Our wafer-cleaning benches and chemical cabinets need an air-driven bellows pump that circulates acids and bases from a bath to a dampener and filter.
We buy these pumps today and want one of our own.

1. Volume and cost: 1,000 a year, at a factory cost of €900 or less, with tooling written off over the first 2,000.
2. Maker: a machine shop for fluoropolymers and metals that buys in castings and mouldings. It has one trained plastics welder, on one shift.
3. Flow: at least 20 L/min of water, and at least 0.2 MPa at the outlet on 0.3 MPa of air. Delivery may pause only while the air changes over.
4. Air and control: our controller feeds dry, oil-free air at 0.15 to 0.3 MPa to two 8 mm tubes in turn, with at most 120 change-overs a minute. It needs a 24 V signal to time each one.
5. Liquids: HF, HCl, H2SO4, H2O2 and NH4OH at 5 to 100 °C. No metal or rubber may touch them.
6. Surroundings: 0 to 40 °C, with acid fumes.
7. Joints: apart from the pipe connections, liquid joints must stay tight through heat cycles without retightening.
8. Life: one year of continuous running between changes of wetted parts.
9. Leaks: liquid that reaches the air side must raise an electrical warning before it can enter the air lines.
10. Lost signal: the pump must survive full air held on it at the end of its travel.
11. Fit: M8 studs in our drip tray, 288 mm apart along the pump and 105 mm across. Both liquid lines are flared 3/4 in PFA tube. Overall length is at most 470 mm, and body depth at most 160 mm, not counting pipe connections and cables.
12. Mass: at most 15 kg, so that one person can lift it in.

The designer's answer:

**What the flow and the air ask**

1. **Swept volume.** 20 L/min at 120 change-overs is 0.167 L a stroke. I take 0.185 L, to leave something for valve slip. A stroke lasts 0.5 s, and a year holds 63 million of them, so flexing governs the bellows.
2. **Loads.** A bellows of 106 mm mean diameter has 8,825 mm² of area. At 0.3 MPa that is 2,650 N, and I size the moving frame to carry all of it when the pump stands on a stop with its outlet open. Air also pushes each cylinder's end away with 0.3 × 13,700 mm² = 4.1 kN.

**Two bellows that return each other**

3. **Twin bellows.** Air shortens one bellows, which delivers, while a frame stretches the other, which fills. A single bellows delivers on every second change-over only, so the flow would stop for half the time.
4. **The frame stays dry.** A shaft through the middle would need sliding seals in acid. At 20 mm thick it would also push the 36 mm valve cases out to a radius of 46 mm, and the bellows' bore has 44. So a shaft leaves the dry end of each bellows for a yoke, and two outside rods link the yokes. Air only ever pulls the shafts and pushes the rods. Each yoke sees 1,325 N × 83 mm over a section of 14.5 × 18 mm, which is 140 MPa.
5. **Diameter against stroke.** The folds run from 88 to 124 mm, with 21 mm of stroke. A mean diameter of 130 mm would shorten the stroke, but its cylinder would be 164 mm across and break the 160 mm depth. The bore cannot shrink much either, because the two valve cases fill an 82 mm circle.
6. **Valves inside the bellows.** The cases stand in the space that the folds surround. Put end to end in the centre head, they would widen it from 49 to about 151 mm and the pump to about 540 mm.

**Folds that must not meet**

7. **Nine folds.** Travel is 10.5 mm each way to the switch points and 13.5 mm to the stops. At a stop each fold's pitch closes by 13.5/9 = 1.5 mm, out of a 1.7 mm gap. Eight folds would leave only 0.01 mm. The walls are 1.8 mm thick, in PTFE. At 1.5 mm I estimate that they would bear 0.34 MPa at 100 °C, just 1.13 times the full air, too little when a split fold would blow hot acid out through the outlet. Strength grows with the square of the thickness, so 1.8 mm bears 0.34 × 1.2² = 0.49 MPa. Stiffness grows with the cube, from 14 to 24 N/mm for each bellows.
8. **Welded to the head.** A clamped PTFE joint creeps and loosens with heat, so each bellows' collar is welded all round. The price is that head, bellows and valves are changed as one unit.

**Keeping the air in while PTFE settles**

9. **Sprung tie rods.** Four 8 mm rods hold the end heads, cylinders and collars together with 1.6 kN each. At that load a rod stretches only 0.05 mm, so with plain nuts a little creep would slacken it. Ten disc springs on each rod are compressed by 4 mm in all and follow the PTFE.
10. **Coated aluminium.** The two cylinders weigh 1.2 kg. Stainless ones would add 2.4 kg, which alone would take the pump just past 15 kg. A fluoropolymer coat faces the fumes, and PFA sleeves cover the rods.

**Valves lying on their sides**

11. **Four equal check valves.** The poppets lie flat, so gravity cannot close them. A PTFE spring does, with an estimated 0.8 N. Their 16 mm seats pass 22 L/min at 1.8 m/s. The discharge valve lies above the suction valve, so gas leaves first. One case design serves both, which helps the cost.

**Signals, stops and leaks**

12. **Switches.** An inductive switch in each end housing sees the yoke's edge slide past at 1.25 mm, so it cannot be struck. The yokes are magnetic 420 stainless, which gives the switch its full range. If the signal fails, the shaft plate lands on a pad 3 mm further on.
13. **Leak probes.** One sits in each cylinder, 15° from the bottom: 64 × (1 − cos 15°) = 2.2 mm above the lowest line. The air opening is 59 mm above that line.

**Making 1,000 a year**

- Centre head, bellows, valve cases and valve springs: turned PTFE. The head's sockets and passages are milled and drilled, so each must be open to a straight tool.
- Poppets (PFA) and covers (PP): injection moulded, with draft.
- End heads: A356 from one gravity die, milled left- or right-handed. This saves a second die.
- Cylinders and link guards: turned from aluminium tube and coated.
- Shafts, shaft plates and link rods: turned 304. Shafts and rods are ground.
- Yokes: milled from flat bar, with all holes in one set-up.
- Backing rings and seal retainers: laser cut.
- Bushes and seal rings: turned PTFE, which runs dry.
- Gaskets: die cut. Tie rods, sleeves and liquid tubes: cut to length, and the rods threaded.
- Bought: flare fittings and nuts, switches, probes, O-rings, disc springs, air fittings, vent elbow and fasteners.

**Assembly, from the wet end outward**

1. Fuse the liquid tubes and flare fittings to the centre head.
2. Load poppets and springs, screw in the valve cases and lock each with a weld bead.
3. Weld on both bellows and leak-test.
4. Screw the shafts to their plates. Bolt each plate to the split backing ring behind the bellows' end flange.
5. Fit the bushes, seals and switches to the end heads, and the probes to the cylinders.
6. Slide on the cylinders and one end head, then the guards, the other end head and the sleeves. Pass the tie rods through and tighten them to the height of the disc springs.
7. Fit link rods and yokes, set the switches, and close the covers.

**Check against the brief**

- Volume and cost: not costed; a costing against €900, with 1/2,000 of the tooling in it, is due before release. The single casting die, the common valve case and the plain laser-cut parts serve it.
- Welder: to be tested. There are ten welds a pump and four pumps a day, which leaves 12 minutes a weld.
- Flow: to be tested. Swept flow is 0.185 × 120 = 22.2 L/min.
- Outlet pressure: to be tested. With the bellows estimated at 24 N/mm each, about 0.23 MPa is left at the end of the stroke.
- Pauses only at change-over: met by the layout. Their length is to be tested.
- Air and control: met, with 8 mm push-in fittings and a 24 V switch at each end. At 0.15 MPa the air's 1,280 N still exceed the 550 N of folds and seals, and leave about 0.08 MPa at the outlet.
- No metal or rubber in the liquid: met; every wetted piece is PTFE or PFA.
- Fumes: not met yet. The cover screws and air fittings are bare stainless, and the disc springs are coated spring steel. HCl fumes pit stainless, so the bare parts, switches included, need a coat or plastic caps, and the springs a cover.
- Liquid joints: welded, to be tested through heat cycles. The air joints do need care: after 0.6 mm of creep, with the liquid at 5 °C, I estimate 5.0 kN of clamp against 4.7 kN needed, so the springs' height must be checked after the first heat cycles. That margin is too thin to rely on: the creep must be measured and the clamp worked out for surroundings of 0 °C, with more disc springs if it falls short.
- One year's life: to be tested. Flex life and creep of the bellows are not known, the 1.8 mm walls flex by 1.8 % where 1.5 mm ones would flex by 1.5 %, and the carbon-filled PTFE bushes and seals will wear.
- Leak warning: to be tested; the probe's position suits it.
- Lost signal: the yokes hold, as even twice their 140 MPa at the hole's edge is below the 345 MPa or so at which annealed 420 yields. The bellows are to be tested, at 100 °C under held air, before release. I estimate that they bear 0.49 MPa there, 1.6 times the full air, but the folds will touch and take a slight set, so running from stop to stop is for emergencies only.
- Fit: met. The slots are 10 mm wide on 288 × 105 mm, the length is 437.3 mm of the 470 allowed and the body depth 144 mm of 160. Both liquid ports take flared 3/4 in tube.
- Mass: about 12.7 kg, to be confirmed by weighing.

design.py (build123d, millimetres) builds the pieces and their assembly, and ends with product, the parts list, where each made piece names the folder of its shop programs. Its other words: bodies: what moves as one, the first standing still; joins: how the copies of a body hold; joints: a tree, each at 0 in the pose drawn; holds_by: the pair that keeps a setting, or hand, or load; stops: copies that meet at the end of a range; springs: their two ends; order: each copy with the way it comes from, and how far; show: about six seconds of the product at work; yearly: how many are made in a year; spec: the ratings, loads, sizes and flows of such a product; harnesses: wires and cables with their ends, holds and runs, cut to length. Part 1 of 2:

FILE: design.py
"""Air-driven double-bellows PTFE pump, 22 L/min at 120 strokes a minute."""

from functools import cache
from math import cos, radians, sin, tan

from build123d import *


# Fits
PLAY, RUN, TIGHT, EDGE = 0.2, 0.1, 0.08, 0.5  # spigots, running fits, PTFE press fits, edge break
M4, M4_CLEAR, M4_DEPTH = 4, 4.5, 9
M4_LOCK = (4.1, 7, 1.2)  # washer: bore, outside, thickness

# The clamped stack
AXIS_H = 112
HEAD_D, HEAD_W = 139, 49
CYL_D, CYL_BORE, CYL_L, CYL_EDGE = 140, 128, 91.9, 0.3
CYL_RING, CYL_CORD, CYL_REBATE = 129, 1.5, 1.15  # O-ring in a rebate at each end
TIE_D, TIE_L, TIE_THREAD, TIE_AT, TIE_CLEAR = 8, 296.8, 20, 56, 9  # 1.6 kN each, against 4.1 kN of air in all
SETTLE = 1.6  # the stack may close so far as the PTFE beds in and creeps
SLEEVE_D, SLEEVE_WALL, SLEEVE_L = 11, 1.25, 247.8
TIE_WASHER = (8.4, 18, 1.6)  # bore, outside, thickness
DISCS, DISC_BORE, DISC_D, DISC_T, DISC_H = 5, 8.2, 18, 1, 1.1  # 1.5 high when free: a rod's ten follow 0.6 of set and the PTFE's growth and shrinkage

# Bellows: 106 mean diameter x 21 of stroke = 0.185 L; the folds flex by 1.8 %
COLLAR_W, COLLAR_STEP, COLLAR_SPIGOT, SEAM = 8, 3.5, 2.5, 1.2  # seam: the bevel for the weld to the head
HUB_H = 3  # the head enters the bore of each collar and shuts the crevice behind the weld
FOLD_D, FOLD_BORE, FOLDS, FOLD_WALL, FOLD_TIP, FOLD_GAP = 124, 88, 9, 1.8, 2.5, 1.7  # wall: for full air held at 100 C; tip: the wall at crests and roots
FOLD_CORNER = 0.55  # at the bottom of the inner gaps
BACKING_T, END_D, END_T, PLATE_D, PLATE_T = 5, 102, 5.3, 120, 7  # backing ring, end flange and shaft plate; the closed end is 10.3 thick
END_SQUEEZE = 0.2  # the screws squeeze the flange airtight on the plate, by so much before the ring meets the rim
BOLT_CIRCLE, BOLTS, BOLT_SINK_D, BOLT_SINK = 110, 8, 8, 5.5
STROKE, OVERRUN = 21, 3  # between the switch points, and on to each stop

# Check valves
VALVE_R, VALVE_ANGLE, LIFT = 23, 75, 5  # the discharge valve lies on top, where gas gathers
PORT_D, SEAT = 16, 1  # passage and its 45 degree seat
CASE_D, CASE_PITCH, CASE_BORE, CASE_ROOM, CASE_END = 36, 1.5, 28, 57, 7
CASE_NOSE_D, CASE_NOSE, DRIVE_W, DRIVE_H = 34, 4, 5, 3  # drive: the slot for a blade key
SOCKET, SOCKET_THREAD = 16, 13
POPPET_D, POPPET_NOSE, POPPET_BACK, FIN_T, FIN_L, FIN_R = 21, 3, 2.5, 2.8, 23.5, 1.2
SPRING_D, SPRING_BORE, SPRING_LEAD, SPRING_SLOT, SPRING_TURNS, SPRING_SET = 27, 21, 9.5, 4.5, 3, 3.5  # set: 0.8 N of preload

# Liquid ports: PFA tube 3/4 in, with flare fittings for the same tube
TUBE_D, TUBE_BORE, TUBE_L, TUBE_FOOT = 19.05, 15.85, 88, 55
DISCHARGE_REAR = 24
RISER_D, RISER_REAR, RISER_SLANT, RISER_L = 15, 23, 20, 39  # passage from the discharge tube's foot down to its valves
SUCTION_DOWN = 18  # the suction tube leaves to the rear
UNION_D, UNION_PITCH, UNION_THREAD, UNION_NOSE, UNION_SOCKET = 25.4, 2.117, 11, 9.5, 8  # 1-12 UNF, as on 3/4 in flare fittings
FLARE_D, FLARE_CONE, FLARE_SEAT = 22.4, 1.2, 19.5  # the nut's bore round the flare, the cone on the nose, and where the nut's cone begins
UNION_FLATS, UNION_COLLAR = 32, 5
NUT_D, NUT_H, NUT_DEPTH, NUT_NECK_D, NUT_NECK, RIBS, RIB_D = 38, 23, 13, 25, 9, 24, 3

# Cylinder head: z from its inner face outward, y up
DRAFT, CAST_R, SPOT = 1.5, 2, 3  # spot: the counterbore for each tie rod's washer and first disc spring
FLANGE_T, FLANGE_HALF, FLANGE_RISE, FLANGE_KNEE = 13, 71, 5, 48
HOUSING_W, HOUSING_H, HOUSING_L, RIM = 64, 218, 69, 6.5
LEG_HALF, FOOT_IN, FOOT_OUT, FOOT_T, FOOT_L, FOOT_R = 45, 37, 70, 7.5, 35, 3
SLOT_W, SLOT_R, MOUNT_L, MOUNT_W = 10, 1, 288, 105  # for M8 bolts
PAD_D, SPIGOT_H, RECESS_D, RECESS = 40, 3.5, 122.5, 7  # stop pad, the cylinder's spigot and the room for the shaft plate
BOSS_W, BOSS_H, BOSS_TOP, LINK_BOSS_D = 34, 52, 22, 28
AIR_BOSS_D, AIR_BOSS_END, AIR_EDGE, AIR_FACE, AIR_OUT = 22, 72.5, 0.7, 71.5, 14.5
AIR_THREAD, AIR_PITCH, AIR_CORE, AIR_DEPTH, AIR_D, AIR_AT = 13.16, 1.337, 11.8, 10, 10, 50  # G1/4 port
VENT_THREAD, VENT_PITCH, VENT_AT, VENT_UP = 9.73, 0.907, 59, 63  # G1/8 port
WALL_FACE, SPOT_D, SMALL_SPOT_D = 29.5, 20, 16  # spot faces

# Sensors: a switch in each housing's rear wall sees the yoke pass, and a leak probe sits in the bottom of each cylinder
SENSOR_D, SENSOR_PITCH, SENSOR_FLATS, CABLE_D = 8, 1, 13, 3
SWITCH_L, SWITCH_NOSE, SWITCH_GAP, SWITCH_UP, SWITCH_NUT = 35, 4, 1.25, 20, 4  # gap: half of its range
SWITCH_SET, SWITCH_SLOT, SWITCH_SPOT_D, SWITCH_WASHER = 2, 8.5, 24, (8.4, 18, 1.6)  # set: how far the slot shifts the switch point each way
SWITCH_WALL, SWITCH_FLAT, SWITCH_FLAT_R = 25, 15, 10  # the inner nut's seat
PROBE_ANGLE, PROBE_FACE, PROBE_THREAD, PROBE_HEAD = 15, 69.5, 4.5, 9  # angle: from straight down, to clear the lower guard
PROBE_CORD, PROBE_GROOVE_D, PROBE_GROOVE = 1.5, 11.8, 1.15  # O-ring under its hexagon

# Moving frame
SHAFT_D, STUD_D, STUD_PITCH, STUD_L, LEAD_IN, LEAD_IN_D = 20, 10, 1.5, 33, 3, 18  # lead-in: the cone that opens the seal ring
KEY, KEY_DEPTH, KEY_PILOT_D, KEY_PILOT = 5, 6, 5.2, 8  # hexagon socket in the stud, which holds the shaft while its nut is turned
PILOT, SHAFT_SCREW, SHAFT_CLEAR, SHAFT_THREAD, SHAFT_SINK_D = 1, 8, 9, 14, 18.32  # the shaft's seat and screw in its plate
BUSH_D, BUSH_L, BUSH_FLANGE, SEAL_BORE, SEAL_W, SEAL_D, SEAL_CORD = 24, 11.5, 2, 28, 4, 23, 3
SEAL_LEAD, SEAL_LEAD_ANGLE, SEAL_EDGE_R = 1.2, 20, 0.3  # lead-in for the O-ring at each end of the seal ring, ISO 3601-2
RETAINER_T, RETAINER_SCREWS = 2, 40
YOKE_AT, YOKE_L, YOKE_W, YOKE_T, YOKE_R = 168.4, 186, 25, 18, 5  # 140 MPa with full air on a stop
YOKE_HOLE, YOKE_SINK_D, YOKE_SINK = 10.5, 13, 8
LINK_D, LINK_SCREW, LINK_CLEAR, LINK_THREAD, LINK_BUSH_L = 12, 6, 6.6, 14, 10
BREATHER_W, BREATHER_DEPTH = 4, 1  # two grooves in each link bush vent the left housing through the guards
YOKE_WASHER, LINK_LOCK = (10.5, 20, 2), (6.1, 11.8, 1.6)
LINK_AT, GUARD_D, GUARD_BORE = 83, 18, 13
GUARD_IN, GUARD_RING, GUARD_CORD, GUARD_GROOVE, GUARD_GROOVE_AT = 8, 15.5, 1.5, 2, 3.5

# Cover
GASKET_T, GASKET_PROUD, GASKET_SQUEEZE = 2, 1, 0.75
COVER_H, COVER_WALL, COVER_R, COVER_DRAFT, COVER_LUG, NOTCH_D = 9, 2.5, 3.5, 3, 2.5, 10
CAP_D, CAP_H = 29, 24
LAND_W, LAND_H = 8, 3  # the flat on the rear wall at which the gate is cut off, above the gasket
SCREW_IN, SCREW_UP, SCREW_RIB_D = 4.5, 42, 11

# Worked out: places along the axis count from the middle of the pump, or from the inner face of their own piece
TRAVEL = STROKE / 2 + OVERRUN
CYL_AT = HEAD_W / 2 + COLLAR_W
FLANGE_AT = CYL_AT + CYL_L
COVER_AT = FLANGE_AT + HOUSING_L + GASKET_T - GASKET_SQUEEZE
FOLD_PITCH, FOLD_R = 2 * (FOLD_GAP + FOLD_WALL), FOLD_GAP / 2 + FOLD_WALL
FOLD_START = COLLAR_W + COLLAR_SPIGOT
NECK_D = FOLD_BORE + 2 * FOLD_TIP
ROOTS = [FOLD_START + FOLD_GAP / 2 + k * FOLD_PITCH for k in range(FOLDS + 1)]
CRESTS = [z + FOLD_PITCH / 2 for z in ROOTS[:-1]]
ROOT_AT, CREST_AT = FOLD_BORE / 2 + FOLD_R, FOLD_D / 2 - FOLD_R  # centres of the folds' arcs
OUTER_GAP_AT, INNER_GAP_D = (NECK_D + FOLD_GAP) / 2, FOLD_D - 2 * FOLD_TIP
FLOOR = ROOTS[-1] + FOLD_GAP / 2
BELLOWS_L = FLOOR + BACKING_T + END_T
PLATE_AT, PLATE_RIM = HEAD_W / 2 + BELLOWS_L, END_T - END_SQUEEZE
SHAFT_L = YOKE_AT - PLATE_AT - PLATE_T
PAD_AT = PLATE_AT + PLATE_T + TRAVEL - FLANGE_AT
SWITCH_AT, SWITCH_FACE = YOKE_AT - STROKE / 2 - FLANGE_AT, YOKE_W / 2 + SWITCH_GAP
REBATE_D = CYL_RING + 2 * CYL_CORD
GUARD_L = 2 * (FLANGE_AT + GUARD_IN) - SETTLE
HUB_AT = HEAD_W / 2 + HUB_H
SEAT_AT = HUB_AT - SOCKET
SPRING_L = CASE_ROOM - FIN_L + SPRING_SET  # free length
PARTING = FLANGE_T - EDGE
TAPER = 2 * (HOUSING_L - PARTING) * tan(radians(DRAFT))
RIM_W, RIM_H = HOUSING_W - TAPER, HOUSING_H - TAPER
SIDES = (1, -1)
VALVES = [(s * VALVE_R * cos(radians(VALVE_ANGLE)), s * VALVE_R * sin(radians(VALVE_ANGLE))) for s in SIDES]  # discharge, suction
RISER = Plane((RISER_REAR, TUBE_FOOT, 0), z_dir=(-sin(radians(RISER_SLANT)), -cos(radians(RISER_SLANT)), 0))
TIES = [(a * TIE_AT, b * TIE_AT) for a in SIDES for b in SIDES]
LINKS = [(0, s * LINK_AT) for s in SIDES]
RETAINER_HOLES = [(0, s * RETAINER_SCREWS / 2) for s in SIDES]
BOLT_HOLES = [(p.position.X, p.position.Y) for p in PolarLocations(BOLT_CIRCLE / 2, BOLTS, 180 / BOLTS)]
COVER_HOLES = [(a * round(RIM_W / 2 - SCREW_IN), b * SCREW_UP) for a in SIDES for b in SIDES]
COVER_HOLES += [(0, s * round(RIM_H / 2 - SCREW_IN)) for s in SIDES]
CUT, UP, FLIP = Mode.SUBTRACT, (Align.CENTER, Align.CENTER, Align.MIN), Rot(X=180)


def rod(d, z0, z1, at=((0, 0),), mode=Mode.ADD, on=Plane.XY):
    """A round boss, or a hole, from z0 to z1 at each place on a plane."""
    with Locations(on), Locations(*[(x, y, min(z0, z1)) for x, y in at]):
        Cylinder(d / 2, abs(z1 - z0), align=UP, mode=mode)


def bore(d, z0, z1, at=((0, 0),), on=Plane.XY):
    rod(d, z0, z1, at, CUT, on)


def band(inside, outside, z0, z1, mode=Mode.ADD):
    """A ring's section, in a sketch that is revolved."""
    with Locations((inside / 2, z0)):
        Rectangle((outside - inside) / 2, z1 - z0, align=Align.MIN, mode=mode)


def rims(part, d, *heights):
    """The round edges of that diameter at those heights."""
    circles = part.edges().filter_by(GeomType.CIRCLE)
    return [e for e in circles if abs(2 * e.radius - d) < 0.001 and any(abs(e.arc_center.Z - z) < 0.001 for z in heights)]


def outlines(part, axis, *heights):
    """The outlines of the flat faces at those heights along an axis."""
    return [f.outer_wire() for h in heights for f in part.faces().filter_by(axis).filter_by_position(axis, h - 0.001, h + 0.001)]


def hexagon(flats, z0, z1):
    with BuildPart() as prism:
        with BuildSketch(Plane.XY.offset(z0)):
            RegularPolygon(flats / 2, 6, major_radius=False)
        extrude(amount=z1 - z0)
    return prism.part


# Wetted pieces


def make_centre_head():
    """x to the rear, y up."""
    half, suction = HEAD_W / 2, dict(at=[(-SUCTION_DOWN, 0)], on=Plane.YZ)
    with BuildPart() as head:
        rod(HEAD_D, -half, half)
        chamfer(rims(head, HEAD_D, -half, half), SEAM)
        rod(FOLD_BORE + TIGHT, -HUB_AT, HUB_AT)
        chamfer(rims(head, FOLD_BORE + TIGHT, -HUB_AT, HUB_AT), EDGE)
        bore(PORT_D, -HUB_AT, HUB_AT, VALVES)
        for s in SIDES:
            bore(CASE_D - CASE_PITCH, s * SEAT_AT, s * HUB_AT, VALVES)
            bore(CASE_D, s * (HUB_AT - SOCKET_THREAD), s * HUB_AT, VALVES)
        chamfer(rims(head, PORT_D, -SEAT_AT, SEAT_AT), SEAT)
        bore(TUBE_D, TUBE_FOOT, HEAD_D / 2, [(0, DISCHARGE_REAR)], Plane.ZX)
        bore(RISER_D, -RISER_D / 2, RISER_L, on=RISER)
        bore(TUBE_D, TUBE_FOOT, HEAD_D / 2, **suction)
        bore(PORT_D, VALVES[1][0] - PORT_D / 4, TUBE_FOOT, **suction)
    return head.part


def make_bellows():
    first, last = ROOTS[0], ROOTS[-1]
    with BuildPart() as bellows:
        with BuildSketch(Plane.XZ):
            band(FOLD_BORE, HEAD_D, 0, COLLAR_STEP)
            band(FOLD_BORE, CYL_D, COLLAR_STEP, COLLAR_W)
            band(FOLD_BORE, CYL_BORE - PLAY, COLLAR_W, FOLD_START)
            band(FOLD_BORE, 2 * OUTER_GAP_AT, FOLD_START, first)
            band(2 * ROOT_AT, 2 * CREST_AT, first, last)
            with Locations(*[(ROOT_AT, z) for z in ROOTS], *[(CREST_AT, z) for z in CRESTS]):
                Circle(FOLD_R)
            for z in ROOTS:
                SlotCenterPoint((FOLD_D, z), (OUTER_GAP_AT, z), FOLD_GAP, mode=CUT)
            with Locations(*[(0, z) for z in CRESTS]):
                RectangleRounded(INNER_GAP_D, FOLD_GAP, FOLD_CORNER, mode=CUT)
            band(FOLD_BORE, NECK_D, last, FLOOR)
            band(0, END_D - PLAY, FLOOR, BELLOWS_L)
            band(NECK_D, FOLD_D, last, BELLOWS_L - END_T, CUT)
        revolve(axis=Axis.Z)
        chamfer(rims(bellows, HEAD_D, 0), SEAM)
    return bellows.part


def make_valve_case():
    top = CASE_ROOM + CASE_END
    with BuildPart() as case:
        rod(CASE_D, CASE_NOSE, top)
        chamfer(rims(case, CASE_D, CASE_NOSE, top), (CASE_D - CASE_NOSE_D) / 2)
        rod(CASE_NOSE_D, 0, CASE_NOSE)
        bore(CASE_BORE, 0, CASE_ROOM)
        bore(PORT_D, CASE_ROOM, top)
        chamfer(rims(case, PORT_D, CASE_ROOM), SEAT)
        chamfer(rims(case, CASE_BORE, 0), EDGE)
        with Locations((0, 0, top)):
            Box(2 * CASE_D, DRIVE_W, 2 * DRIVE_H, mode=CUT)
    return case.part


def make_poppet():
    """z = 0 is the mouth of its seat; the fins guide it well past its centre of mass, and their tails stop the lift."""
    seat, rim = PORT_D / 2 + SEAT, POPPET_D / 2
    with BuildPart() as fin:
        with BuildSketch(Plane.YZ):
            Trapezoid(FIN_T, CASE_ROOM, 89.4, align=(Align.CENTER, Align.MIN))
        extrude(amount=CASE_BORE / 2, both=True)
    with BuildPart() as cross:  # rounded where the fins meet each other and the disc
        add([fin.part, fin.part.rotate(Axis.Z, 90)])
        Box(CASE_BORE, CASE_BORE, POPPET_BACK, align=UP)
        fillet(cross.edges().filter_by(lambda e: e.is_interior), FIN_R)
        with Locations((0, 0, POPPET_BACK)):
            Cone(rim, FIN_T + FIN_R, CASE_ROOM - LIFT - POPPET_BACK, align=UP, mode=Mode.INTERSECT)
    with BuildPart() as poppet:
        with BuildSketch(Plane.XZ):
            for across, z0, z1 in ((CASE_BORE - 2 * PLAY, POPPET_BACK, FIN_L), (SPRING_BORE - 3 * PLAY, FIN_L, CASE_ROOM - LIFT)):
                with Locations((0, z0)):
                    Trapezoid(across, z1 - z0, 89.4, align=(Align.CENTER, Align.MIN))
        extrude(amount=FIN_T, both=True)
        add(fin.part, mode=Mode.INTERSECT)
        add([poppet.part.rotate(Axis.Z, 90), cross.part])
        with BuildSketch(Plane.XZ):
            Polygon((0, 0), (seat - 2 * POPPET_NOSE, 0), (seat - 1.5 * POPPET_NOSE, -POPPET_NOSE), (seat - POPPET_NOSE, -POPPET_NOSE),
                    (rim, rim - seat), (rim, POPPET_BACK), (0, POPPET_BACK), align=None)
        revolve(axis=Axis.Z)
    return poppet.part


def make_valve_spring():
    """A helix cut in a PTFE sleeve, at its free length."""
    mean, start = (SPRING_D + SPRING_BORE) / 4, (SPRING_L - SPRING_TURNS * SPRING_LEAD) / 2
    with BuildPart() as turn:
        with BuildLine():
            Helix(SPRING_LEAD, SPRING_LEAD, mean)
        with BuildSketch(Plane.XZ), Locations((mean, 0)):
            Rectangle(SPRING_D - SPRING_BORE, SPRING_SLOT)
        sweep(is_frenet=True)
    with BuildPart() as spring:
        add(tube(SPRING_BORE, SPRING_D, SPRING_L))
        for k in range(SPRING_TURNS):
            add(Pos(Z=start + k * SPRING_LEAD) * turn.part, mode=CUT)
    return spring.part


def tube(inside, outside, length):
    with BuildPart() as piece:
        rod(outside, 0, length)
        bore(inside, 0, length)
    return piece.part


def make_liquid_tube():
    return tube(TUBE_BORE, TUBE_D, TUBE_L)


# Air side


def make_cylinder():
    probe = dict(at=[(0, CYL_L / 2)], on=Plane.XZ)
    with BuildPart() as cylinder:
        add(tube(CYL_BORE, CYL_D, CYL_L))
        bore(REBATE_D, 0, CYL_REBATE)
        bore(REBATE_D, CYL_L - CYL_REBATE, CYL_L)
        chamfer(rims(cylinder, CYL_D, 0, CYL_L) + rims(cylinder, CYL_BORE, CYL_REBATE, CYL_L - CYL_REBATE), CYL_EDGE)
        bore(SENSOR_D, 0, PROBE_FACE, **probe)
        bore(SMALL_SPOT_D, PROBE_FACE, CYL_D, **probe)
    return cylinder.part


def opening():
    """The mouth of the end housing, between the ribs for the cover screws."""
    with BuildSketch() as mouth:
        SlotOverall(RIM_H - 2 * RIM, RIM_W - 2 * RIM, rotation=90)
        with Locations(*COVER_HOLES):
            Circle(SCREW_RIB_D / 2, mode=CUT)
        edge = RIM_W / 2 - RIM
        fillet([v for v in mouth.vertices() if abs(abs(v.Y) - SCREW_UP) < SCREW_RIB_D and abs(v.X) > edge - 0.01 or 1 < abs(v.X) < SCREW_RIB_D], 2 * CAST_R)
    return mouth.sketch


@cache
def make_casting(stock=0):
    """Both cylinder heads come from this casting, which parts under the chamfer of the flange's outer face."""
    parting, floor, sole, instep = Plane.XY.offset(PARTING), Plane.XY.offset(FLANGE_T), -AXIS_H - 2, FOOT_T - AXIS_H
    with BuildPart() as room:
        extrude(Pos(Z=HOUSING_L) * -opening().face(), amount=HOUSING_L - FLANGE_T, taper=DRAFT)
        fillet(room.edges().group_by(Axis.Z)[0], CAST_R)
        extrude(Pos(Z=HOUSING_L) * opening().face(), amount=stock + 1)
    with BuildPart() as foot:
        with BuildSketch(parting):
            Polygon((FOOT_IN, sole), (FOOT_OUT, sole), (FOOT_OUT, instep), (FOOT_IN, instep), align=None)
        extrude(amount=FOOT_L - PARTING, taper=DRAFT)
        fillet(foot.edges().group_by(Axis.Z)[-1].filter_by(Axis.Y), FOOT_R)
        chamfer(foot.faces().sort_by(Axis.Y)[-1].edges().sort_by(Axis.Z)[1:], EDGE)
    with BuildSketch() as flange:
        Polygon((0, instep), (FOOT_IN, instep), (FOOT_IN, sole), (FOOT_OUT, sole), (FOOT_OUT, instep), (LEG_HALF, instep), (LEG_HALF, -FLANGE_HALF),
                (FLANGE_HALF, -FLANGE_HALF), (FLANGE_HALF, FLANGE_HALF), (FLANGE_KNEE, FLANGE_HALF), (HOUSING_W / 2, FLANGE_HALF + FLANGE_RISE),
                (0, FLANGE_HALF + FLANGE_RISE), align=None)
        fillet(flange.vertices().group_by(Axis.X)[-1], FLANGE_HALF - TIE_AT)
        fillet([v for v in flange.vertices() if round(v.X) in (LEG_HALF, FLANGE_KNEE)], CAST_R)
        mirror(about=Plane.YZ)
        SlotOverall(HOUSING_H, HOUSING_W, rotation=90)
    with BuildPart() as plate:
        extrude(Pos(Z=PARTING) * flange.face(), amount=PARTING + stock, taper=DRAFT)
    with BuildPart() as casting:
        rod(AIR_BOSS_D, -AIR_BOSS_END, AIR_BOSS_END, [(0, FLANGE_T)], on=Plane.YZ)
        chamfer(casting.edges().filter_by(GeomType.CIRCLE), AIR_EDGE)
        with BuildSketch(parting):
            Rectangle(2 * AIR_BOSS_END, 2 * AIR_BOSS_D)
        extrude(amount=AIR_BOSS_D, both=True, taper=DRAFT, mode=Mode.INTERSECT)
        add(plate.part.mirror(parting))
        extrude(Pos(Z=PARTING) * flange.face(), amount=EDGE, taper=45)
        with BuildSketch(parting):
            SlotOverall(HOUSING_H, HOUSING_W, rotation=90)
        extrude(amount=HOUSING_L - PARTING + stock, taper=DRAFT)
        with BuildSketch(Plane.XZ):  # coves between housing and flange
            with Locations((0, FLANGE_T + CAST_R / 2)):
                Rectangle(HOUSING_W + 2 * (CAST_R - RUN), CAST_R)
            with Locations(*[(s * (HOUSING_W / 2 + CAST_R - RUN), FLANGE_T + CAST_R) for s in SIDES]):
                Circle(CAST_R, mode=CUT)
        extrude(amount=FLANGE_HALF, both=True)
        add([foot.part, foot.part.mirror(Plane.YZ)])
        add(room.part, mode=CUT)
        with BuildSketch(floor):
            SlotOverall(BOSS_H, BOSS_W, rotation=90)
        extrude(amount=BOSS_TOP - FLANGE_T + stock, taper=DRAFT)
        fillet(casting.edges(Select.LAST).group_by(Axis.Z)[0], CAST_R)
        with BuildSketch(floor):
            with PolarLocations(LINK_AT, 2, 90):
                Circle(LINK_BOSS_D / 2)
                Rectangle(RIM_H / 2 - RIM - LINK_AT, LINK_BOSS_D, align=(Align.MIN, Align.CENTER))
        extrude(amount=BOSS_TOP - FLANGE_T, taper=DRAFT)
        with BuildSketch(Plane.XZ):
            top, spigot = -SPIGOT_H - stock, (CYL_BORE - PLAY) / 2
            Polygon((0, 0), (0, top), (spigot + stock, top), (spigot + 1.5 * stock, 0), align=None)
        revolve(axis=Axis.Z)
        with BuildSketch(Plane.XY.offset(RECESS)):
            Circle(RECESS_D / 2)
        extrude(amount=-2 * RECESS, taper=-2 * DRAFT, mode=CUT)
        fillet(rims(casting, RECESS_D, RECESS), CAST_R)
        with BuildSketch(Plane.XY.offset(RECESS)):
            Circle(PAD_D / 2)
        extrude(amount=PAD_AT - stock - RECESS, taper=45)
        with BuildSketch(Plane.XY.offset(BOSS_TOP + stock)):  # cored for the bush
            Circle(BUSH_D / 2 - 1.5)
        extrude(amount=-2 * BOSS_TOP, taper=DRAFT, mode=CUT)
    return casting.part


def make_cylinder_head(rear):
    """rear: 1 or -1, the side of x that has the ports."""
    switch = Plane((rear * SWITCH_WALL, SWITCH_UP, SWITCH_AT), x_dir=(0, 0, 1), z_dir=(rear, 0, 0))
    with BuildPart() as head:
        add(make_casting())
        split(bisect_by=Plane.ZX.offset(-AXIS_H))
        with BuildSketch(Plane.XZ.offset(AXIS_H)):
            for s in SIDES:
                SlotCenterPoint((s * MOUNT_W / 2, FOOT_L), (s * MOUNT_W / 2, MOUNT_L / 2 - FLANGE_AT), SLOT_W)
        extrude(amount=-FOOT_T, mode=CUT)
        fillet(head.edges(Select.LAST).filter_by(Axis.Y).group_by(Axis.Z)[-1], SLOT_R)
        chamfer(head.edges().filter_by(GeomType.ELLIPSE).filter_by_position(Axis.Y, -AXIS_H, FOOT_T - AXIS_H).group_by(SortBy.LENGTH)[-1], EDGE)  # round the slots' tops
        chamfer({edge for wire in outlines(head, Axis.Z, 0, HOUSING_L) + outlines(head, Axis.Y, -AXIS_H) for edge in wire.edges()}, EDGE)
        bore(TIE_CLEAR, 0, FLANGE_T, TIES)
        bore(SPOT_D, FLANGE_T - SPOT, FLANGE_T, TIES)
        bore(BUSH_D, 0, BOSS_TOP)
        bore(SEAL_BORE, BOSS_TOP - SEAL_W - BUSH_FLANGE, BOSS_TOP)
        bore(M4, BOSS_TOP - M4_DEPTH, BOSS_TOP, RETAINER_HOLES)
        bore(GUARD_BORE, 0, BOSS_TOP, LINKS)
        bore(GUARD_D, 0, GUARD_IN + LINK_BUSH_L, LINKS)
        chamfer(rims(head, GUARD_D, 0) + rims(head, SEAL_BORE, BOSS_TOP) + rims(head, CYL_BORE - PLAY, -SPIGOT_H), EDGE)
        bore(M4, HOUSING_L - M4_DEPTH, HOUSING_L, COVER_HOLES)
        bore(AIR_D, 0, AIR_OUT, [(rear * AIR_AT, 0)])
        bore(AIR_CORE, rear * (AIR_AT - AIR_CORE / 2), rear * AIR_FACE, [(0, AIR_OUT)], Plane.YZ)
        bore(AIR_THREAD, rear * (AIR_FACE - AIR_DEPTH), rear * AIR_FACE, [(0, AIR_OUT)], Plane.YZ)
        bore(2 * AIR_BOSS_D, rear * AIR_FACE, rear * (AIR_BOSS_END + 1), [(0, FLANGE_T)], Plane.YZ)
        with BuildSketch(Plane.XY.offset(BOSS_TOP)), Locations((rear * (SWITCH_WALL - SWITCH_FLAT_R), SWITCH_UP)):
            SlotCenterToCenter(SWITCH_FLAT, 2 * SWITCH_FLAT_R, rotation=90)
        extrude(amount=HOUSING_L, mode=CUT)
        with BuildSketch(switch):
            SlotCenterToCenter(2 * SWITCH_SET, SWITCH_SLOT)
        extrude(amount=RIM, mode=CUT)
        bore(SWITCH_SPOT_D, WALL_FACE - SWITCH_WALL, 2 * RIM, on=switch)
    return head.part


def make_left_cylinder_head():
    return make_cylinder_head(-1)


def make_right_cylinder_head():
    with BuildPart() as head:
        add(make_cylinder_head(1))
        bore(VENT_THREAD, BOSS_W / 2, WALL_FACE, [(VENT_UP, VENT_AT)], Plane.YZ)
        bore(SMALL_SPOT_D, WALL_FACE, HOUSING_W / 2, [(VENT_UP, VENT_AT)], Plane.YZ)
    return head.part


def make_cover():
    """x to the rear."""
    with BuildPart() as room:
        with BuildSketch():
            SlotOverall(RIM_H - 2 * COVER_WALL, RIM_W - 2 * COVER_WALL, rotation=90)
        extrude(amount=COVER_H - COVER_WALL, taper=COVER_DRAFT)
        fillet(room.edges().group_by(Axis.Z)[-1], COVER_R - COVER_WALL)
        with Locations(*COVER_HOLES):
            Cone(NOTCH_D / 2 + COVER_WALL - EDGE, NOTCH_D / 2 + COVER_WALL, COVER_H, align=UP, mode=CUT)
        with BuildSketch():
            Circle(CAP_D / 2 - COVER_WALL)
        extrude(amount=CAP_H - COVER_WALL, taper=DRAFT)
        foot, crown = room.edges(Select.LAST).filter_by(GeomType.CIRCLE).sort_by(Axis.Z)
        fillet(foot, COVER_R + COVER_WALL)
        fillet(crown, COVER_R - COVER_WALL)
    with BuildPart() as notch:
        with BuildSketch(Plane.XY.offset(COVER_LUG)):
            SlotCenterPoint((NOTCH_D, 0), (0, 0), NOTCH_D)
        extrude(amount=COVER_H, taper=-COVER_DRAFT)
    with BuildPart() as cover:
        with BuildSketch():
            SlotOverall(RIM_H, RIM_W, rotation=90)
        extrude(amount=COVER_H, taper=COVER_DRAFT)
        fillet(cover.edges().group_by(Axis.Z)[-1], COVER_R)
        with Locations((RIM_W / 2, 0)):
            Box(COVER_WALL / 2, LAND_W, LAND_H, align=(Align.MAX, Align.CENTER, Align.MIN))
        with BuildSketch():  # room for the shaft nut at the end of the stroke
            Circle(CAP_D / 2)
        extrude(amount=CAP_H, taper=DRAFT)
        fillet(cover.edges(Select.LAST).filter_by(GeomType.CIRCLE), COVER_R)
        add(room.part, mode=CUT)
        for x, y in COVER_HOLES:
            add(Plane((x, y, 0), x_dir=(x, 0 if x else y, 0), z_dir=(0, 0, 1)) * notch.part, mode=CUT)
        bore(M4_CLEAR, 0, COVER_LUG, COVER_HOLES)
    return cover.part


def make_cover_gasket():
    with BuildPart() as gasket:
        with BuildSketch():
            SlotOverall(RIM_H + 2 * GASKET_PROUD, RIM_W + 2 * GASKET_PROUD, rotation=90)
            add(opening(), mode=CUT)
        extrude(amount=GASKET_T)
        bore(M4_CLEAR, 0, GASKET_T, COVER_HOLES)
    return gasket.part


def make_tie_rod():
    with BuildPart() as tie:
        rod(TIE_D, 0, TIE_L)
        chamfer(rims(tie, TIE_D, 0, TIE_L), 2 * EDGE)
    return tie.part


def make_rod_sleeve():
    return tube(SLEEVE_D - 2 * SLEEVE_WALL, SLEEVE_D, SLEEVE_L)


def make_link_guard():
    with BuildPart() as guard:
        rod(GUARD_D - RUN, 0, GUARD_L)
        chamfer(rims(guard, GUARD_D - RUN, 0, GUARD_L), EDGE)
        rod(GUARD_D, GUARD_IN + 1, GUARD_L - GUARD_IN - 1)
        for z in (GUARD_GROOVE_AT, GUARD_L - GUARD_GROOVE_AT):
            add(Pos(Z=z - GUARD_GROOVE / 2) * tube(GUARD_RING, GUARD_D, GUARD_GROOVE), mode=CUT)
        bore(GUARD_BORE, 0, GUARD_L)
    return guard.part


def make_guide_bush():
    with BuildPart() as bush:
        rod(BUSH_D + TIGHT, 0, BUSH_L)
        rod(SEAL_BORE - PLAY, BUSH_L - BUSH_FLANGE, BUSH_L)
        bore(SHAFT_D + TIGHT, 0, BUSH_L)  # closes to size as it is pressed in
        chamfer(bush.edges().group_by(Axis.Z)[0], EDGE)
    return bush.part


def make_link_bush():
    with BuildPart() as bush:
        add(tube(LINK_D + TIGHT, GUARD_D + TIGHT, LINK_BUSH_L))
        chamfer(bush.edges().group_by(Axis.Z)[0], EDGE)
        with BuildSketch():
            SlotOverall(LINK_D + 2 * BREATHER_DEPTH, BREATHER_W)
        extrude(amount=LINK_BUSH_L, mode=CUT)
    return bush.part


def make_seal_ring():
    """It has no play: its O-ring presses it on the shaft. It goes into the O-ring with either end."""
    width, inner, outer = SEAL_W - PLAY, (SHAFT_D - RUN) / 2, SEAL_D / 2
    tip = outer - SEAL_LEAD * tan(radians(SEAL_LEAD_ANGLE))
    with BuildPart() as ring:
        with BuildSketch(Plane.XZ) as section:
            Polygon((inner, 0), (tip, 0), (outer, SEAL_LEAD), (outer, width - SEAL_LEAD), (tip, width), (inner, width), align=None)
            fillet(section.vertices().sort_by(Axis.X)[2:], SEAL_EDGE_R)
        revolve(axis=Axis.Z)
    return ring.part


def make_seal_retainer():
    with BuildPart() as retainer:
        with BuildSketch():
            SlotOverall(BOSS_H, BOSS_W, rotation=90)
        extrude(amount=RETAINER_T)
        bore(SHAFT_D + 1, 0, RETAINER_T)
        bore(M4_CLEAR, 0, RETAINER_T, RETAINER_HOLES)
    return retainer.part


# Moving frame


def make_shaft_plate():
    with BuildPart() as plate:
        rod(PLATE_D, -PLATE_RIM, PLATE_T)
        bore(END_D, -PLATE_RIM, 0)
        bore(SHAFT_D, PLATE_T - PILOT, PLATE_T)
        with Locations(FLIP):
            CounterSinkHole(SHAFT_CLEAR / 2, SHAFT_SINK_D / 2, counter_sink_angle=90)
        chamfer(rims(plate, PLATE_D, -PLATE_RIM, PLATE_T) + rims(plate, END_D, -PLATE_RIM), EDGE)
        with Locations(*[(x, y, PLATE_T) for x, y in BOLT_HOLES]):
            CounterBoreHole(M4_CLEAR / 2, BOLT_SINK_D / 2, BOLT_SINK)
    return plate.part


def make_backing_ring_half():
    with BuildPart() as half:
        add(tube(NECK_D + 3 * PLAY, PLATE_D, BACKING_T))
        bore(M4, 0, BACKING_T, BOLT_HOLES)
        split(bisect_by=Plane.ZX.offset(EDGE))
    return half.part


def make_shaft():
    """z = 0 is the plate's outer face."""
    size, tip = SHAFT_D - RUN, SHAFT_L + STUD_L
    with BuildPart() as shaft:
        rod(size, -PILOT, SHAFT_L - LEAD_IN)
        with Locations((0, 0, SHAFT_L - LEAD_IN)):
            Cone(size / 2, LEAD_IN_D / 2, LEAD_IN, align=UP)
        rod(STUD_D, SHAFT_L, tip)
        bore(SHAFT_SCREW, -PILOT, SHAFT_THREAD - PILOT)
        chamfer(rims(shaft, size, -PILOT), EDGE)
        chamfer(rims(shaft, STUD_D, tip), 2 * EDGE)
        bore(KEY_PILOT_D, tip - KEY_PILOT, tip)
        add(hexagon(KEY, tip - KEY_DEPTH, tip), mode=CUT)
    return shaft.part


def make_yoke():
    with BuildPart() as yoke:
        Box(YOKE_W, YOKE_L, YOKE_T, align=UP)
        fillet(yoke.edges().filter_by(Axis.Z), YOKE_R)
        bore(YOKE_HOLE, 0, YOKE_T)
        bore(LINK_CLEAR, 0, YOKE_T, LINKS)
        bore(YOKE_SINK_D, YOKE_T - YOKE_SINK, YOKE_T, LINKS)
    return yoke.part


def make_link_rod():
    with BuildPart() as link:
        rod(LINK_D - RUN, -YOKE_AT, YOKE_AT)
        chamfer(link.edges().filter_by(GeomType.CIRCLE), EDGE)
        for s in SIDES:
            bore(LINK_SCREW, s * (YOKE_AT - LINK_THREAD), s * YOKE_AT)
    return link.part


# Bought parts: their outsides


def make_cap_screw(d, length, head, key):
    with BuildPart() as screw:
        rod(d, -length, 0)
        rod(head, 0, d)
        chamfer(rims(screw, head, d) + rims(screw, d, -length), d / 10)
        add(hexagon(key, d / 2, d), mode=CUT)
    return screw.part


def make_countersunk_screw():
    with BuildPart() as screw:
        rod(SHAFT_SCREW, -16, 0)
        chamfer(rims(screw, SHAFT_SCREW, -16), 0.8)
        Cone(SHAFT_SCREW / 2, 8.96, 4.96, align=(Align.CENTER, Align.CENTER, Align.MAX))
        add(hexagon(5, -3.5, 0), mode=CUT)
    return screw.part


def make_pan_screw():
    with BuildPart() as screw:
        rod(M4, -10, 0)
        rod(8, 0, 3.1)
        fillet(rims(screw, 8, 3.1), 1.6)
        with Locations((0, 0, 3.1)), PolarLocations(0, 2, angular_range=180):
            Box(4.4, 1, 3.6, mode=CUT)
    return screw.part


def make_plain_nut(d, across, height):
    with BuildPart() as nut:
        rod(across / cos(radians(30)), 0, height)
        chamfer(nut.edges().filter_by(GeomType.CIRCLE), 0.07 * across)
        add(hexagon(across, 0, height), mode=Mode.INTERSECT)
        bore(d, 0, height)
    return nut.part


def make_nut(d, across, hex_h, crown, height, thread, rounding):
    with BuildPart() as nut:
        add(make_plain_nut(d, across, hex_h))
        rod(crown, hex_h, height)
        fillet(rims(nut, crown, height), rounding)
        bore(d, 0, thread)
    return nut.part


def make_disc_spring():
    """As fitted, about its middle plane."""
    inner, outer, top = DISC_BORE / 2, DISC_D / 2, DISC_H / 2
    with BuildPart() as disc:
        with BuildSketch(Plane.XZ):
            Polygon((outer - EDGE, -top), (outer, -top), (outer, DISC_T - top), (inner + EDGE, top), (inner, top), (inner, top - DISC_T), align=None)
        revolve(axis=Axis.Z)
    return disc.part


def make_spring_washer(inside, outside, thick):
    with BuildPart() as washer:
        add(tube(inside, outside, thick))
        with Locations(Location((outside / 2, 0, thick / 2), (30, 0, 0))):
            Box(outside / 2, 0.5, 4 * thick, mode=CUT)
    return washer.part


def make_o_ring(inside, cord):
    with BuildPart() as ring:
        Torus((inside + cord) / 2, cord / 2)
    return ring.part


def make_proximity_switch():
    """z = 0 is its sensing face."""
    with BuildPart() as switch:
        rod(6.6, 0, SWITCH_NOSE)
        rod(SENSOR_D, SWITCH_NOSE, SWITCH_L)
    return switch.part


def make_leak_sensor():
    """The electrodes end level with the cylinder's bore."""
    with BuildPart() as sensor:
        add(hexagon(SENSOR_FLATS, 0, 6))
        bore(PROBE_GROOVE_D, 0, PROBE_GROOVE)
        rod(SENSOR_D, -PROBE_THREAD, PROBE_HEAD)
        rod(1.5, CYL_BORE / 2 - PROBE_FACE, 0, [(2, 0), (-2, 0)])
    return sensor.part


def make_flare_fitting():
    """The flared tube slides over the nose; a spanner on the hexagon takes the nut's torque."""
    tip = UNION_THREAD + UNION_NOSE
    with BuildPart() as fitting:
        add(make_plain_nut(TUBE_D, UNION_FLATS, UNION_COLLAR).moved(Pos(Z=-UNION_COLLAR)))
        rod(UNION_D, 0, UNION_THREAD)
        rod(TUBE_D, UNION_THREAD, tip)
        chamfer(rims(fitting, UNION_D, UNION_THREAD) + rims(fitting, TUBE_D, tip), FLARE_CONE)
        bore(TUBE_BORE, 0, tip)
        bore(TUBE_D, 0, UNION_SOCKET - UNION_COLLAR)
    return fitting.part


def make_fitting_nut():
    """Its bore backs the flare, and its cone presses the tube's 1.6 wall on the nose's cone, to 1.3 when it is home."""
    neck = TUBE_D + 2 * PLAY
    with BuildPart() as nut:
        with BuildSketch():
            Circle(NUT_D / 2)
        extrude(amount=NUT_H, taper=0.6)
        fillet(nut.edges().group_by(Axis.Z)[-1], 1.5)
        with PolarLocations(NUT_D / 2, RIBS):
            Cone(RIB_D / 2, RIB_D / 2 - 0.3, NUT_H - 2, align=UP, rotation=(0, 0, 180))
        with BuildSketch(Plane.XY.offset(NUT_H)):
            Circle(NUT_NECK_D / 2)
        extrude(amount=NUT_NECK, taper=1)
        fillet(nut.edges().group_by(Axis.Z)[-1] + rims(nut, NUT_NECK_D, NUT_H), 1)
        bore(UNION_D, 0, NUT_DEPTH)
        bore(FLARE_D, NUT_DEPTH, FLARE_SEAT)
        with Locations((0, 0, FLARE_SEAT)):
            Cone(FLARE_D / 2, neck / 2, (FLARE_D - neck) / 2, align=UP, mode=CUT)
        bore(neck, FLARE_SEAT, NUT_H + NUT_NECK)
    return nut.part


def make_air_fitting():
    with BuildPart() as fitting:
        rod(AIR_THREAD, -7, 0)
        add(hexagon(16, 0, 5.5))
        rod(13.8, 0, 18.5)
        rod(10, 18.5, 19.6)
        rod(12, 19.6, 21)
        bore(6, -7, 21)
        bore(8.2, 2.5, 21)
    return fitting.part


def make_vent_elbow():
    leg = dict(at=[(17, 0)], on=Plane.ZX)
    with BuildPart() as elbow:
        rod(14, 12, 26, **leg)
        fillet(elbow.edges().filter_by(GeomType.CIRCLE), 1.5)
        rod(11, 0, 12, **leg)
        rod(VENT_THREAD, -5, 0)
        add(hexagon(12, 0, 5))
        rod(13, 5, 24)
        bore(5, -5, 19)
        bore(6, 0, 26, **leg)
    return elbow.part


RIGHT, LEFT = ENDS = [Plane((0, 0, AXIS_H), x_dir=(0, s, 0), z_dir=(s, 0, 0)).location for s in SIDES]
PORTS = [Pos(0, DISCHARGE_REAR, AXIS_H + TUBE_FOOT), Pos(0, TUBE_FOOT, AXIS_H - SUCTION_DOWN) * Rot(X=-90)]
UNION_AT = TUBE_L - UNION_SOCKET + UNION_COLLAR
CYLINDERS = [end * Pos(Z=CYL_AT) * Rot(Z=s * PROBE_ANGLE) for s, end in zip(SIDES, ENDS)]
PROBES = [p * Pos(0, -PROBE_FACE, CYL_L / 2) * Rot(X=90) for p in CYLINDERS]


def both(z, at=((0, 0),)):
    """Places at z from the middle: the right end's, then the left end's. at: to the rear and up."""
    return [end * Pos(s * x, y, z) for s, end in zip(SIDES, ENDS) for x, y in at]


def behind(z, face, up):
    """The same for what stands in a rear face."""
    return [Pos(s * z, face, AXIS_H + up) * Rot(-90, 0, 180) for s in SIDES]


def copies(piece, places):
    return [place * piece for place in places]

if __name__ == "__main__":
    cases = both(SEAT_AT, VALVES)
    seats = [p if k % 2 else p * Pos(Z=CASE_ROOM) * FLIP for k, p in enumerate(cases)]
    boss, lug, sink = FLANGE_AT + BOSS_TOP, FLANGE_AT + FLANGE_T - SPOT, PLATE_AT + PLATE_T - BOLT_SINK
    discs = [p * Rot(X=180 * k) for k in range(DISCS) for p in both(lug + TIE_WASHER[2] + (k + 0.5) * DISC_H, TIES)]
    switch = FLANGE_AT + SWITCH_AT
    switch_nuts = behind(switch, WALL_FACE + SWITCH_WASHER[2], SWITCH_UP) + behind(switch, SWITCH_WALL - SWITCH_NUT, SWITCH_UP)
    assembly = Compound(children=[
        RIGHT * make_centre_head(),  # Centre head-1
        *copies(make_liquid_tube(), PORTS),  # Liquid tube
        *copies(make_flare_fitting(), [p * Pos(Z=UNION_AT) for p in PORTS]),  # Flare fitting
        *copies(make_fitting_nut(), [p * Pos(Z=UNION_AT) for p in PORTS]),  # Fitting nut
        *copies(make_valve_case(), cases),  # Valve case
        *copies(make_poppet(), seats),  # Poppet
        *copies(make_valve_spring(), [p * Pos(Z=FIN_L - SPRING_SET) for p in seats]),  # Valve spring
        *copies(make_bellows(), both(HEAD_W / 2)),  # Bellows
        *copies(make_backing_ring_half(), [p * Rot(Z=a) for p in both(HEAD_W / 2 + FLOOR) for a in (0, 180)]),  # Backing ring half
        *copies(make_shaft_plate(), both(PLATE_AT)),  # Shaft plate
        *copies(make_spring_washer(*M4_LOCK), both(sink, BOLT_HOLES)),  # Plate lock washer
        *copies(make_cap_screw(M4, 12, 7, 3), both(sink + M4_LOCK[2], BOLT_HOLES)),  # Plate screw
        *copies(make_shaft(), both(PLATE_AT + PLATE_T)),  # Shaft
        *copies(make_countersunk_screw(), [p * FLIP for p in both(PLATE_AT + PLAY)]),  # Shaft screw
        *copies(make_cylinder(), CYLINDERS),  # Cylinder
        *copies(make_o_ring(CYL_RING, CYL_CORD), both(CYL_AT + CYL_REBATE / 2) + both(FLANGE_AT - CYL_REBATE / 2)),  # Cylinder O-ring
        RIGHT * Pos(Z=FLANGE_AT) * make_right_cylinder_head(),  # Right cylinder head-1
        LEFT * Pos(Z=FLANGE_AT) * make_left_cylinder_head(),  # Left cylinder head-1
        *copies(make_guide_bush(), both(boss - SEAL_W - BUSH_L)),  # Guide bush
        *copies(make_seal_ring(), both(boss - SEAL_W + PLAY)),  # Seal ring
        *copies(make_o_ring(SEAL_D, SEAL_CORD), both(boss - SEAL_W / 2)),  # Seal O-ring
        *copies(make_seal_retainer(), both(boss)),  # Seal retainer
        *copies(make_spring_washer(*M4_LOCK), both(boss + RETAINER_T, RETAINER_HOLES)),  # Retainer lock washer
        *copies(make_pan_screw(), both(boss + RETAINER_T + M4_LOCK[2], RETAINER_HOLES)),  # Retainer screw
        *copies(make_link_bush(), both(FLANGE_AT + GUARD_IN, LINKS)),  # Link bush
        *copies(make_link_guard(), both(-GUARD_L / 2, LINKS)[:2]),  # Link guard
        *copies(make_o_ring(GUARD_RING, GUARD_CORD), both(GUARD_L / 2 - GUARD_GROOVE_AT, LINKS)),  # Guard O-ring
        *copies(make_tie_rod(), both(-TIE_L / 2, TIES)[:4]),  # Tie rod
        *copies(make_rod_sleeve(), both(-SLEEVE_L / 2, TIES)[:4]),  # Rod sleeve
        *copies(tube(*TIE_WASHER), both(lug, TIES)),  # Tie washer
        *copies(make_disc_spring(), discs),  # Disc spring
        *copies(make_nut(TIE_D, 13, 6.4, 12.3, 16, 9.6, 6), both(lug + TIE_WASHER[2] + DISCS * DISC_H, TIES)),  # Cap nut
        *copies(make_link_rod(), both(0, LINKS)[:2]),  # Link rod
        *copies(make_yoke(), both(YOKE_AT)),  # Yoke
        *copies(tube(*YOKE_WASHER), both(YOKE_AT + YOKE_T)),  # Yoke washer
        *copies(make_nut(STUD_D, 16, 8.4, 15, 11.4, 11.4, 1.1), both(YOKE_AT + YOKE_T + YOKE_WASHER[2])),  # Yoke nut
        *copies(make_spring_washer(*LINK_LOCK), both(YOKE_AT + YOKE_T - YOKE_SINK, LINKS)),  # Link lock washer
        *copies(make_cap_screw(LINK_SCREW, 20, 10, 5), both(YOKE_AT + YOKE_T - YOKE_SINK + LINK_LOCK[2], LINKS)),  # Link screw
        *copies(make_cover_gasket(), both(FLANGE_AT + HOUSING_L)),  # Cover gasket
        *copies(make_cover(), [p * Rot(Z=180 * k) for k, p in enumerate(both(COVER_AT))]),  # Cover
        *copies(make_pan_screw(), both(COVER_AT + COVER_LUG, COVER_HOLES)),  # Cover screw
        *copies(make_proximity_switch(), behind(switch, SWITCH_FACE, SWITCH_UP)),  # Proximity switch
        *copies(tube(*SWITCH_WASHER), behind(switch, WALL_FACE, SWITCH_UP)),  # Switch washer
        *copies(make_plain_nut(SENSOR_D, SENSOR_FLATS, SWITCH_NUT), switch_nuts),  # Switch nut
        *copies(make_leak_sensor(), PROBES),  # Leak sensor
        *copies(make_o_ring(SENSOR_D, PROBE_CORD), [p * Pos(Z=PROBE_GROOVE / 2) for p in PROBES]),  # Sensor O-ring
        *copies(make_air_fitting(), behind(FLANGE_AT + AIR_OUT, AIR_FACE, 0)),  # Air fitting
        behind(FLANGE_AT + VENT_AT, WALL_FACE, VENT_UP)[0] * make_vent_elbow(),  # Vent elbow-1
    ])


WHITE, MILKY, BROWN, GREY = "#eef2f0 plastic", "#dfe3e8 plastic", "#3b2427 paint", "#4a555e paint"
STEEL, INOX = "stainless steel 304", "stainless steel"


def made(name, material, finish, **more):
    return {name: {"folder": name.lower().replace(" ", "_"), "material": material, "finish": finish, **more}}


def unit(name, material, finish, grams, *threads):
    return {"bought": name, "material": material, "finish": finish, "grams": grams, "threads": list(threads)}


def thread(male, d, pitch, z0, z1, at=(0, 0)):
    return {"male": male, "d": d, "pitch": pitch, "from": [*at, z0], "to": [*at, z1]}


def at_end(k, name, count=1):
    """The copies of a piece at the right (0) or left (1) end."""
    return [f"{name}-{k * count + n + 1}" for n in range(count)]


def put(names, way, travel):
    return {"put": names, "from": way, "travel": travel}


def group(name, first, steps, way, travel):
    return [{"group": name, "steps": [{"put": first}, *steps]}, put(["@" + name], way, travel)]


HANDS, CASTINGS = ("right", "left"), ("Right cylinder head-1", "Left cylinder head-1")
POPPETS = [(f"{hand} {kind}", s, s * way, [s * seat, y, AXIS_H + z]) for hand, s in zip(HANDS, SIDES)
           for kind, way, seat, (y, z) in zip(("discharge", "suction"), (-1, 1), (SEAT_AT + CASE_ROOM, SEAT_AT), VALVES)]
REAR, TOP = [0, 1, 0], [0, 0, 1]


def wet_end(k):
    out = [SIDES[k], 0, 0]
    (discharge, suction), springs = at_end(k, "Poppet", 2), at_end(k, "Valve spring", 2)
    return [put(names, out, 70) for names in ([springs[0], suction], [discharge, springs[1]], at_end(k, "Valve case", 2), at_end(k, "Bellows"))]


def air_end(k):
    out, inward, hand = [SIDES[k], 0, 0], [-SIDES[k], 0, 0], HANDS[k]
    return [
        *group(f"{hand} plate", at_end(k, "Shaft plate"), [put(at_end(k, "Shaft"), out, 20), put(at_end(k, "Shaft screw"), inward, 25)], out, 20),
        *[put([half], [0, 0, s], 70) for half, s in zip(at_end(k, "Backing ring half", 2), SIDES)],
        *[put(at_end(k, name, BOLTS), out, 25) for name in ("Plate lock washer", "Plate screw")],
        *group(f"{hand} cylinder", at_end(k, "Cylinder"), [
            *[put(at_end(k, name), Plane(PROBES[k]).z_dir, 15) for name in ("Sensor O-ring", "Leak sensor")],
            put([f"Cylinder O-ring-{k + 1}"], inward, 10), put([f"Cylinder O-ring-{k + 3}"], out, 10)], out, 180)]


def cylinder_head(k):
    out = [SIDES[k], 0, 0]
    return group(f"{HANDS[k]} head", [CASTINGS[k]], [
        *[put(at_end(k, name, count), out, 80) for name, count in (
            ("Guide bush", 1), ("Seal O-ring", 1), ("Seal ring", 1), ("Seal retainer", 1), ("Retainer lock washer", 2), ("Retainer screw", 2))],
        put(at_end(k, "Link bush", 2), [-SIDES[k], 0, 0], 30),
        put([f"Switch nut-{k + 3}"], out, 50),
        *[put(at_end(k, name), REAR, 30) for name in ("Proximity switch", "Switch washer", "Switch nut", "Air fitting")]], out, 100)


def both_ends(travel, *pieces):
    return [put(at_end(k, name, count), [s, 0, 0], travel) for name, count in pieces for k, s in enumerate(SIDES)]


def harness(k, sensor, tail, way, lengths, tie, cores):
    """A sensor's own 2 m cable is tied to the lower rear rod and goes on to the controller"""
    s = SIDES[k]
    return {
        "name": f"{sensor}, {HANDS[k]}",
        "ends": {"sensor": {"on": f"{sensor}-{k + 1}", "by": "lead", "at": tail.position, "out": Plane(tail).z_dir},
                 "controller": {"by": "open", "at": [s * (tie - 35), 130, 25], "out": [0, -1, 0]}},
        "holds": {"tie": {"tie": "Rod sleeve-2", "at": [s * tie, TIE_AT + (SLEEVE_D + CABLE_D) / 2, AXIS_H - TIE_AT], "along": [-s, 0, 0]}},
        "runs": [["sensor", lengths[0], *[[s * x, y, z] for x, y, z in way], "tie", lengths[1], "controller"]],
        "cables": [{"kind": f"{len(cores)}x0.14 cable", "d": CABLE_D, "from": "sensor", "to": "controller",
                    "cores": [[net, str(pin), str(pin), colour, 0.05] for pin, (net, colour) in enumerate(cores, 1)]}]}


def harnesses(k):
    tail = behind(FLANGE_AT + SWITCH_AT, SWITCH_FACE + SWITCH_L, SWITCH_UP)[k]
    return [harness(k, "Proximity switch", tail, [(160, 90, 95), (135, 85, 60)], (180, 105), 85, (("+24V", "brown"), ("0V", "blue"), ("END", "black"))),
            harness(k, "Leak sensor", PROBES[k] * Pos(Z=PROBE_HEAD), [(80, 45, 18), (82, 64, 42)], (115, 105), 50, (("LEAK A", "white"), ("LEAK B", "grey")))]


product = {
    "name": "Air-driven PTFE bellows chemical pump",
    "yearly": 1000,
    "pieces": {
        **made("Centre head", "PTFE", WHITE, threads=[thread(False, CASE_D, CASE_PITCH, s * HUB_AT, s * (HUB_AT - SOCKET_THREAD), v) for s in SIDES for v in VALVES]),
        **made("Liquid tube", "PFA", MILKY),
        **made("Valve case", "PTFE", WHITE, threads=[thread(True, CASE_D, CASE_PITCH, CASE_NOSE, SOCKET + 2 * CASE_PITCH)]),
        **made("Poppet", "PFA", MILKY),
        **made("Valve spring", "PTFE", WHITE),
        **made("Bellows", "PTFE", "#d5e3ec plastic"),
        **made("Backing ring half", STEEL, INOX),
        **made("Shaft plate", STEEL, INOX),
        **made("Shaft", STEEL, INOX),
        **made("Cylinder", "aluminium 6063-T6", BROWN),
        **made("Right cylinder head", "aluminium A356", BROWN),
        **made("Left cylinder head", "aluminium A356", BROWN),
        **made("Guide bush", "PTFE", "dark grey plastic"),
        **made("Seal ring", "PTFE", "dark grey plastic"),
        **made("Link bush", "PTFE", "dark grey plastic"),
        **made("Seal retainer", STEEL, INOX),
        **made("Link guard", "aluminium 6063-T6", BROWN),
        **made("Tie rod", STEEL, INOX),
        **made("Rod sleeve", "PFA", "#9dbbd8 plastic"),
        **made("Link rod", STEEL, INOX),
        **made("Yoke", "stainless steel 420", INOX),  # magnetic, so the switch has its full range
        **made("Cover gasket", "foam", "black rubber"),  # closed-cell EPDM, soft enough for the cover to squeeze
        **made("Cover", "PP", "#1c1a1c plastic"),
        "Plate screw": {"bought": "ISO4762 M4x12", "finish": INOX},
        "Link screw": {"bought": "ISO4762 M6x20", "finish": INOX},
        "Shaft screw": {"bought": "ISO10642 M8x16", "finish": INOX},  # set with thread lock
        "Retainer screw": {"bought": "ISO7045 M4x10", "finish": INOX},
        "Cover screw": {"bought": "ISO7045 M4x10", "finish": INOX},
        "Cap nut": {"bought": "DIN1587 M8", "material": STEEL, "finish": GREY},
        "Tie washer": unit("plain washer M8, 8.4 x 18 x 1.6", STEEL, GREY, 2.5),
        "Yoke washer": {"bought": "ISO7089 M10", "finish": INOX},
        "Yoke nut": {"bought": "ISO7040 M10", "finish": INOX},
        "Disc spring": unit("disc spring DIN 2093, 18 x 8.2 x 1, 1.5 high, 1500 N, PTFE-coated", "spring steel 51CrV4", GREY, 1.6),
        "Link lock washer": unit("spring lock washer M6, DIN 127 B, 6.1 x 11.8 x 1.6", STEEL, INOX, 0.9),
        **{f"{name} lock washer": unit("spring lock washer M4, DIN 7980, square section, 4.1 x 7 x 1.2", STEEL, INOX, 0.2) for name in ("Plate", "Retainer")},
        "Cylinder O-ring": {"bought": f"ORING {CYL_RING}x{CYL_CORD}", "material": "rubber FKM"},
        "Seal O-ring": {"bought": f"ORING {SEAL_D}x{SEAL_CORD}", "material": "rubber FKM"},
        "Guard O-ring": {"bought": f"ORING {GUARD_RING}x{GUARD_CORD}", "material": "rubber FKM"},
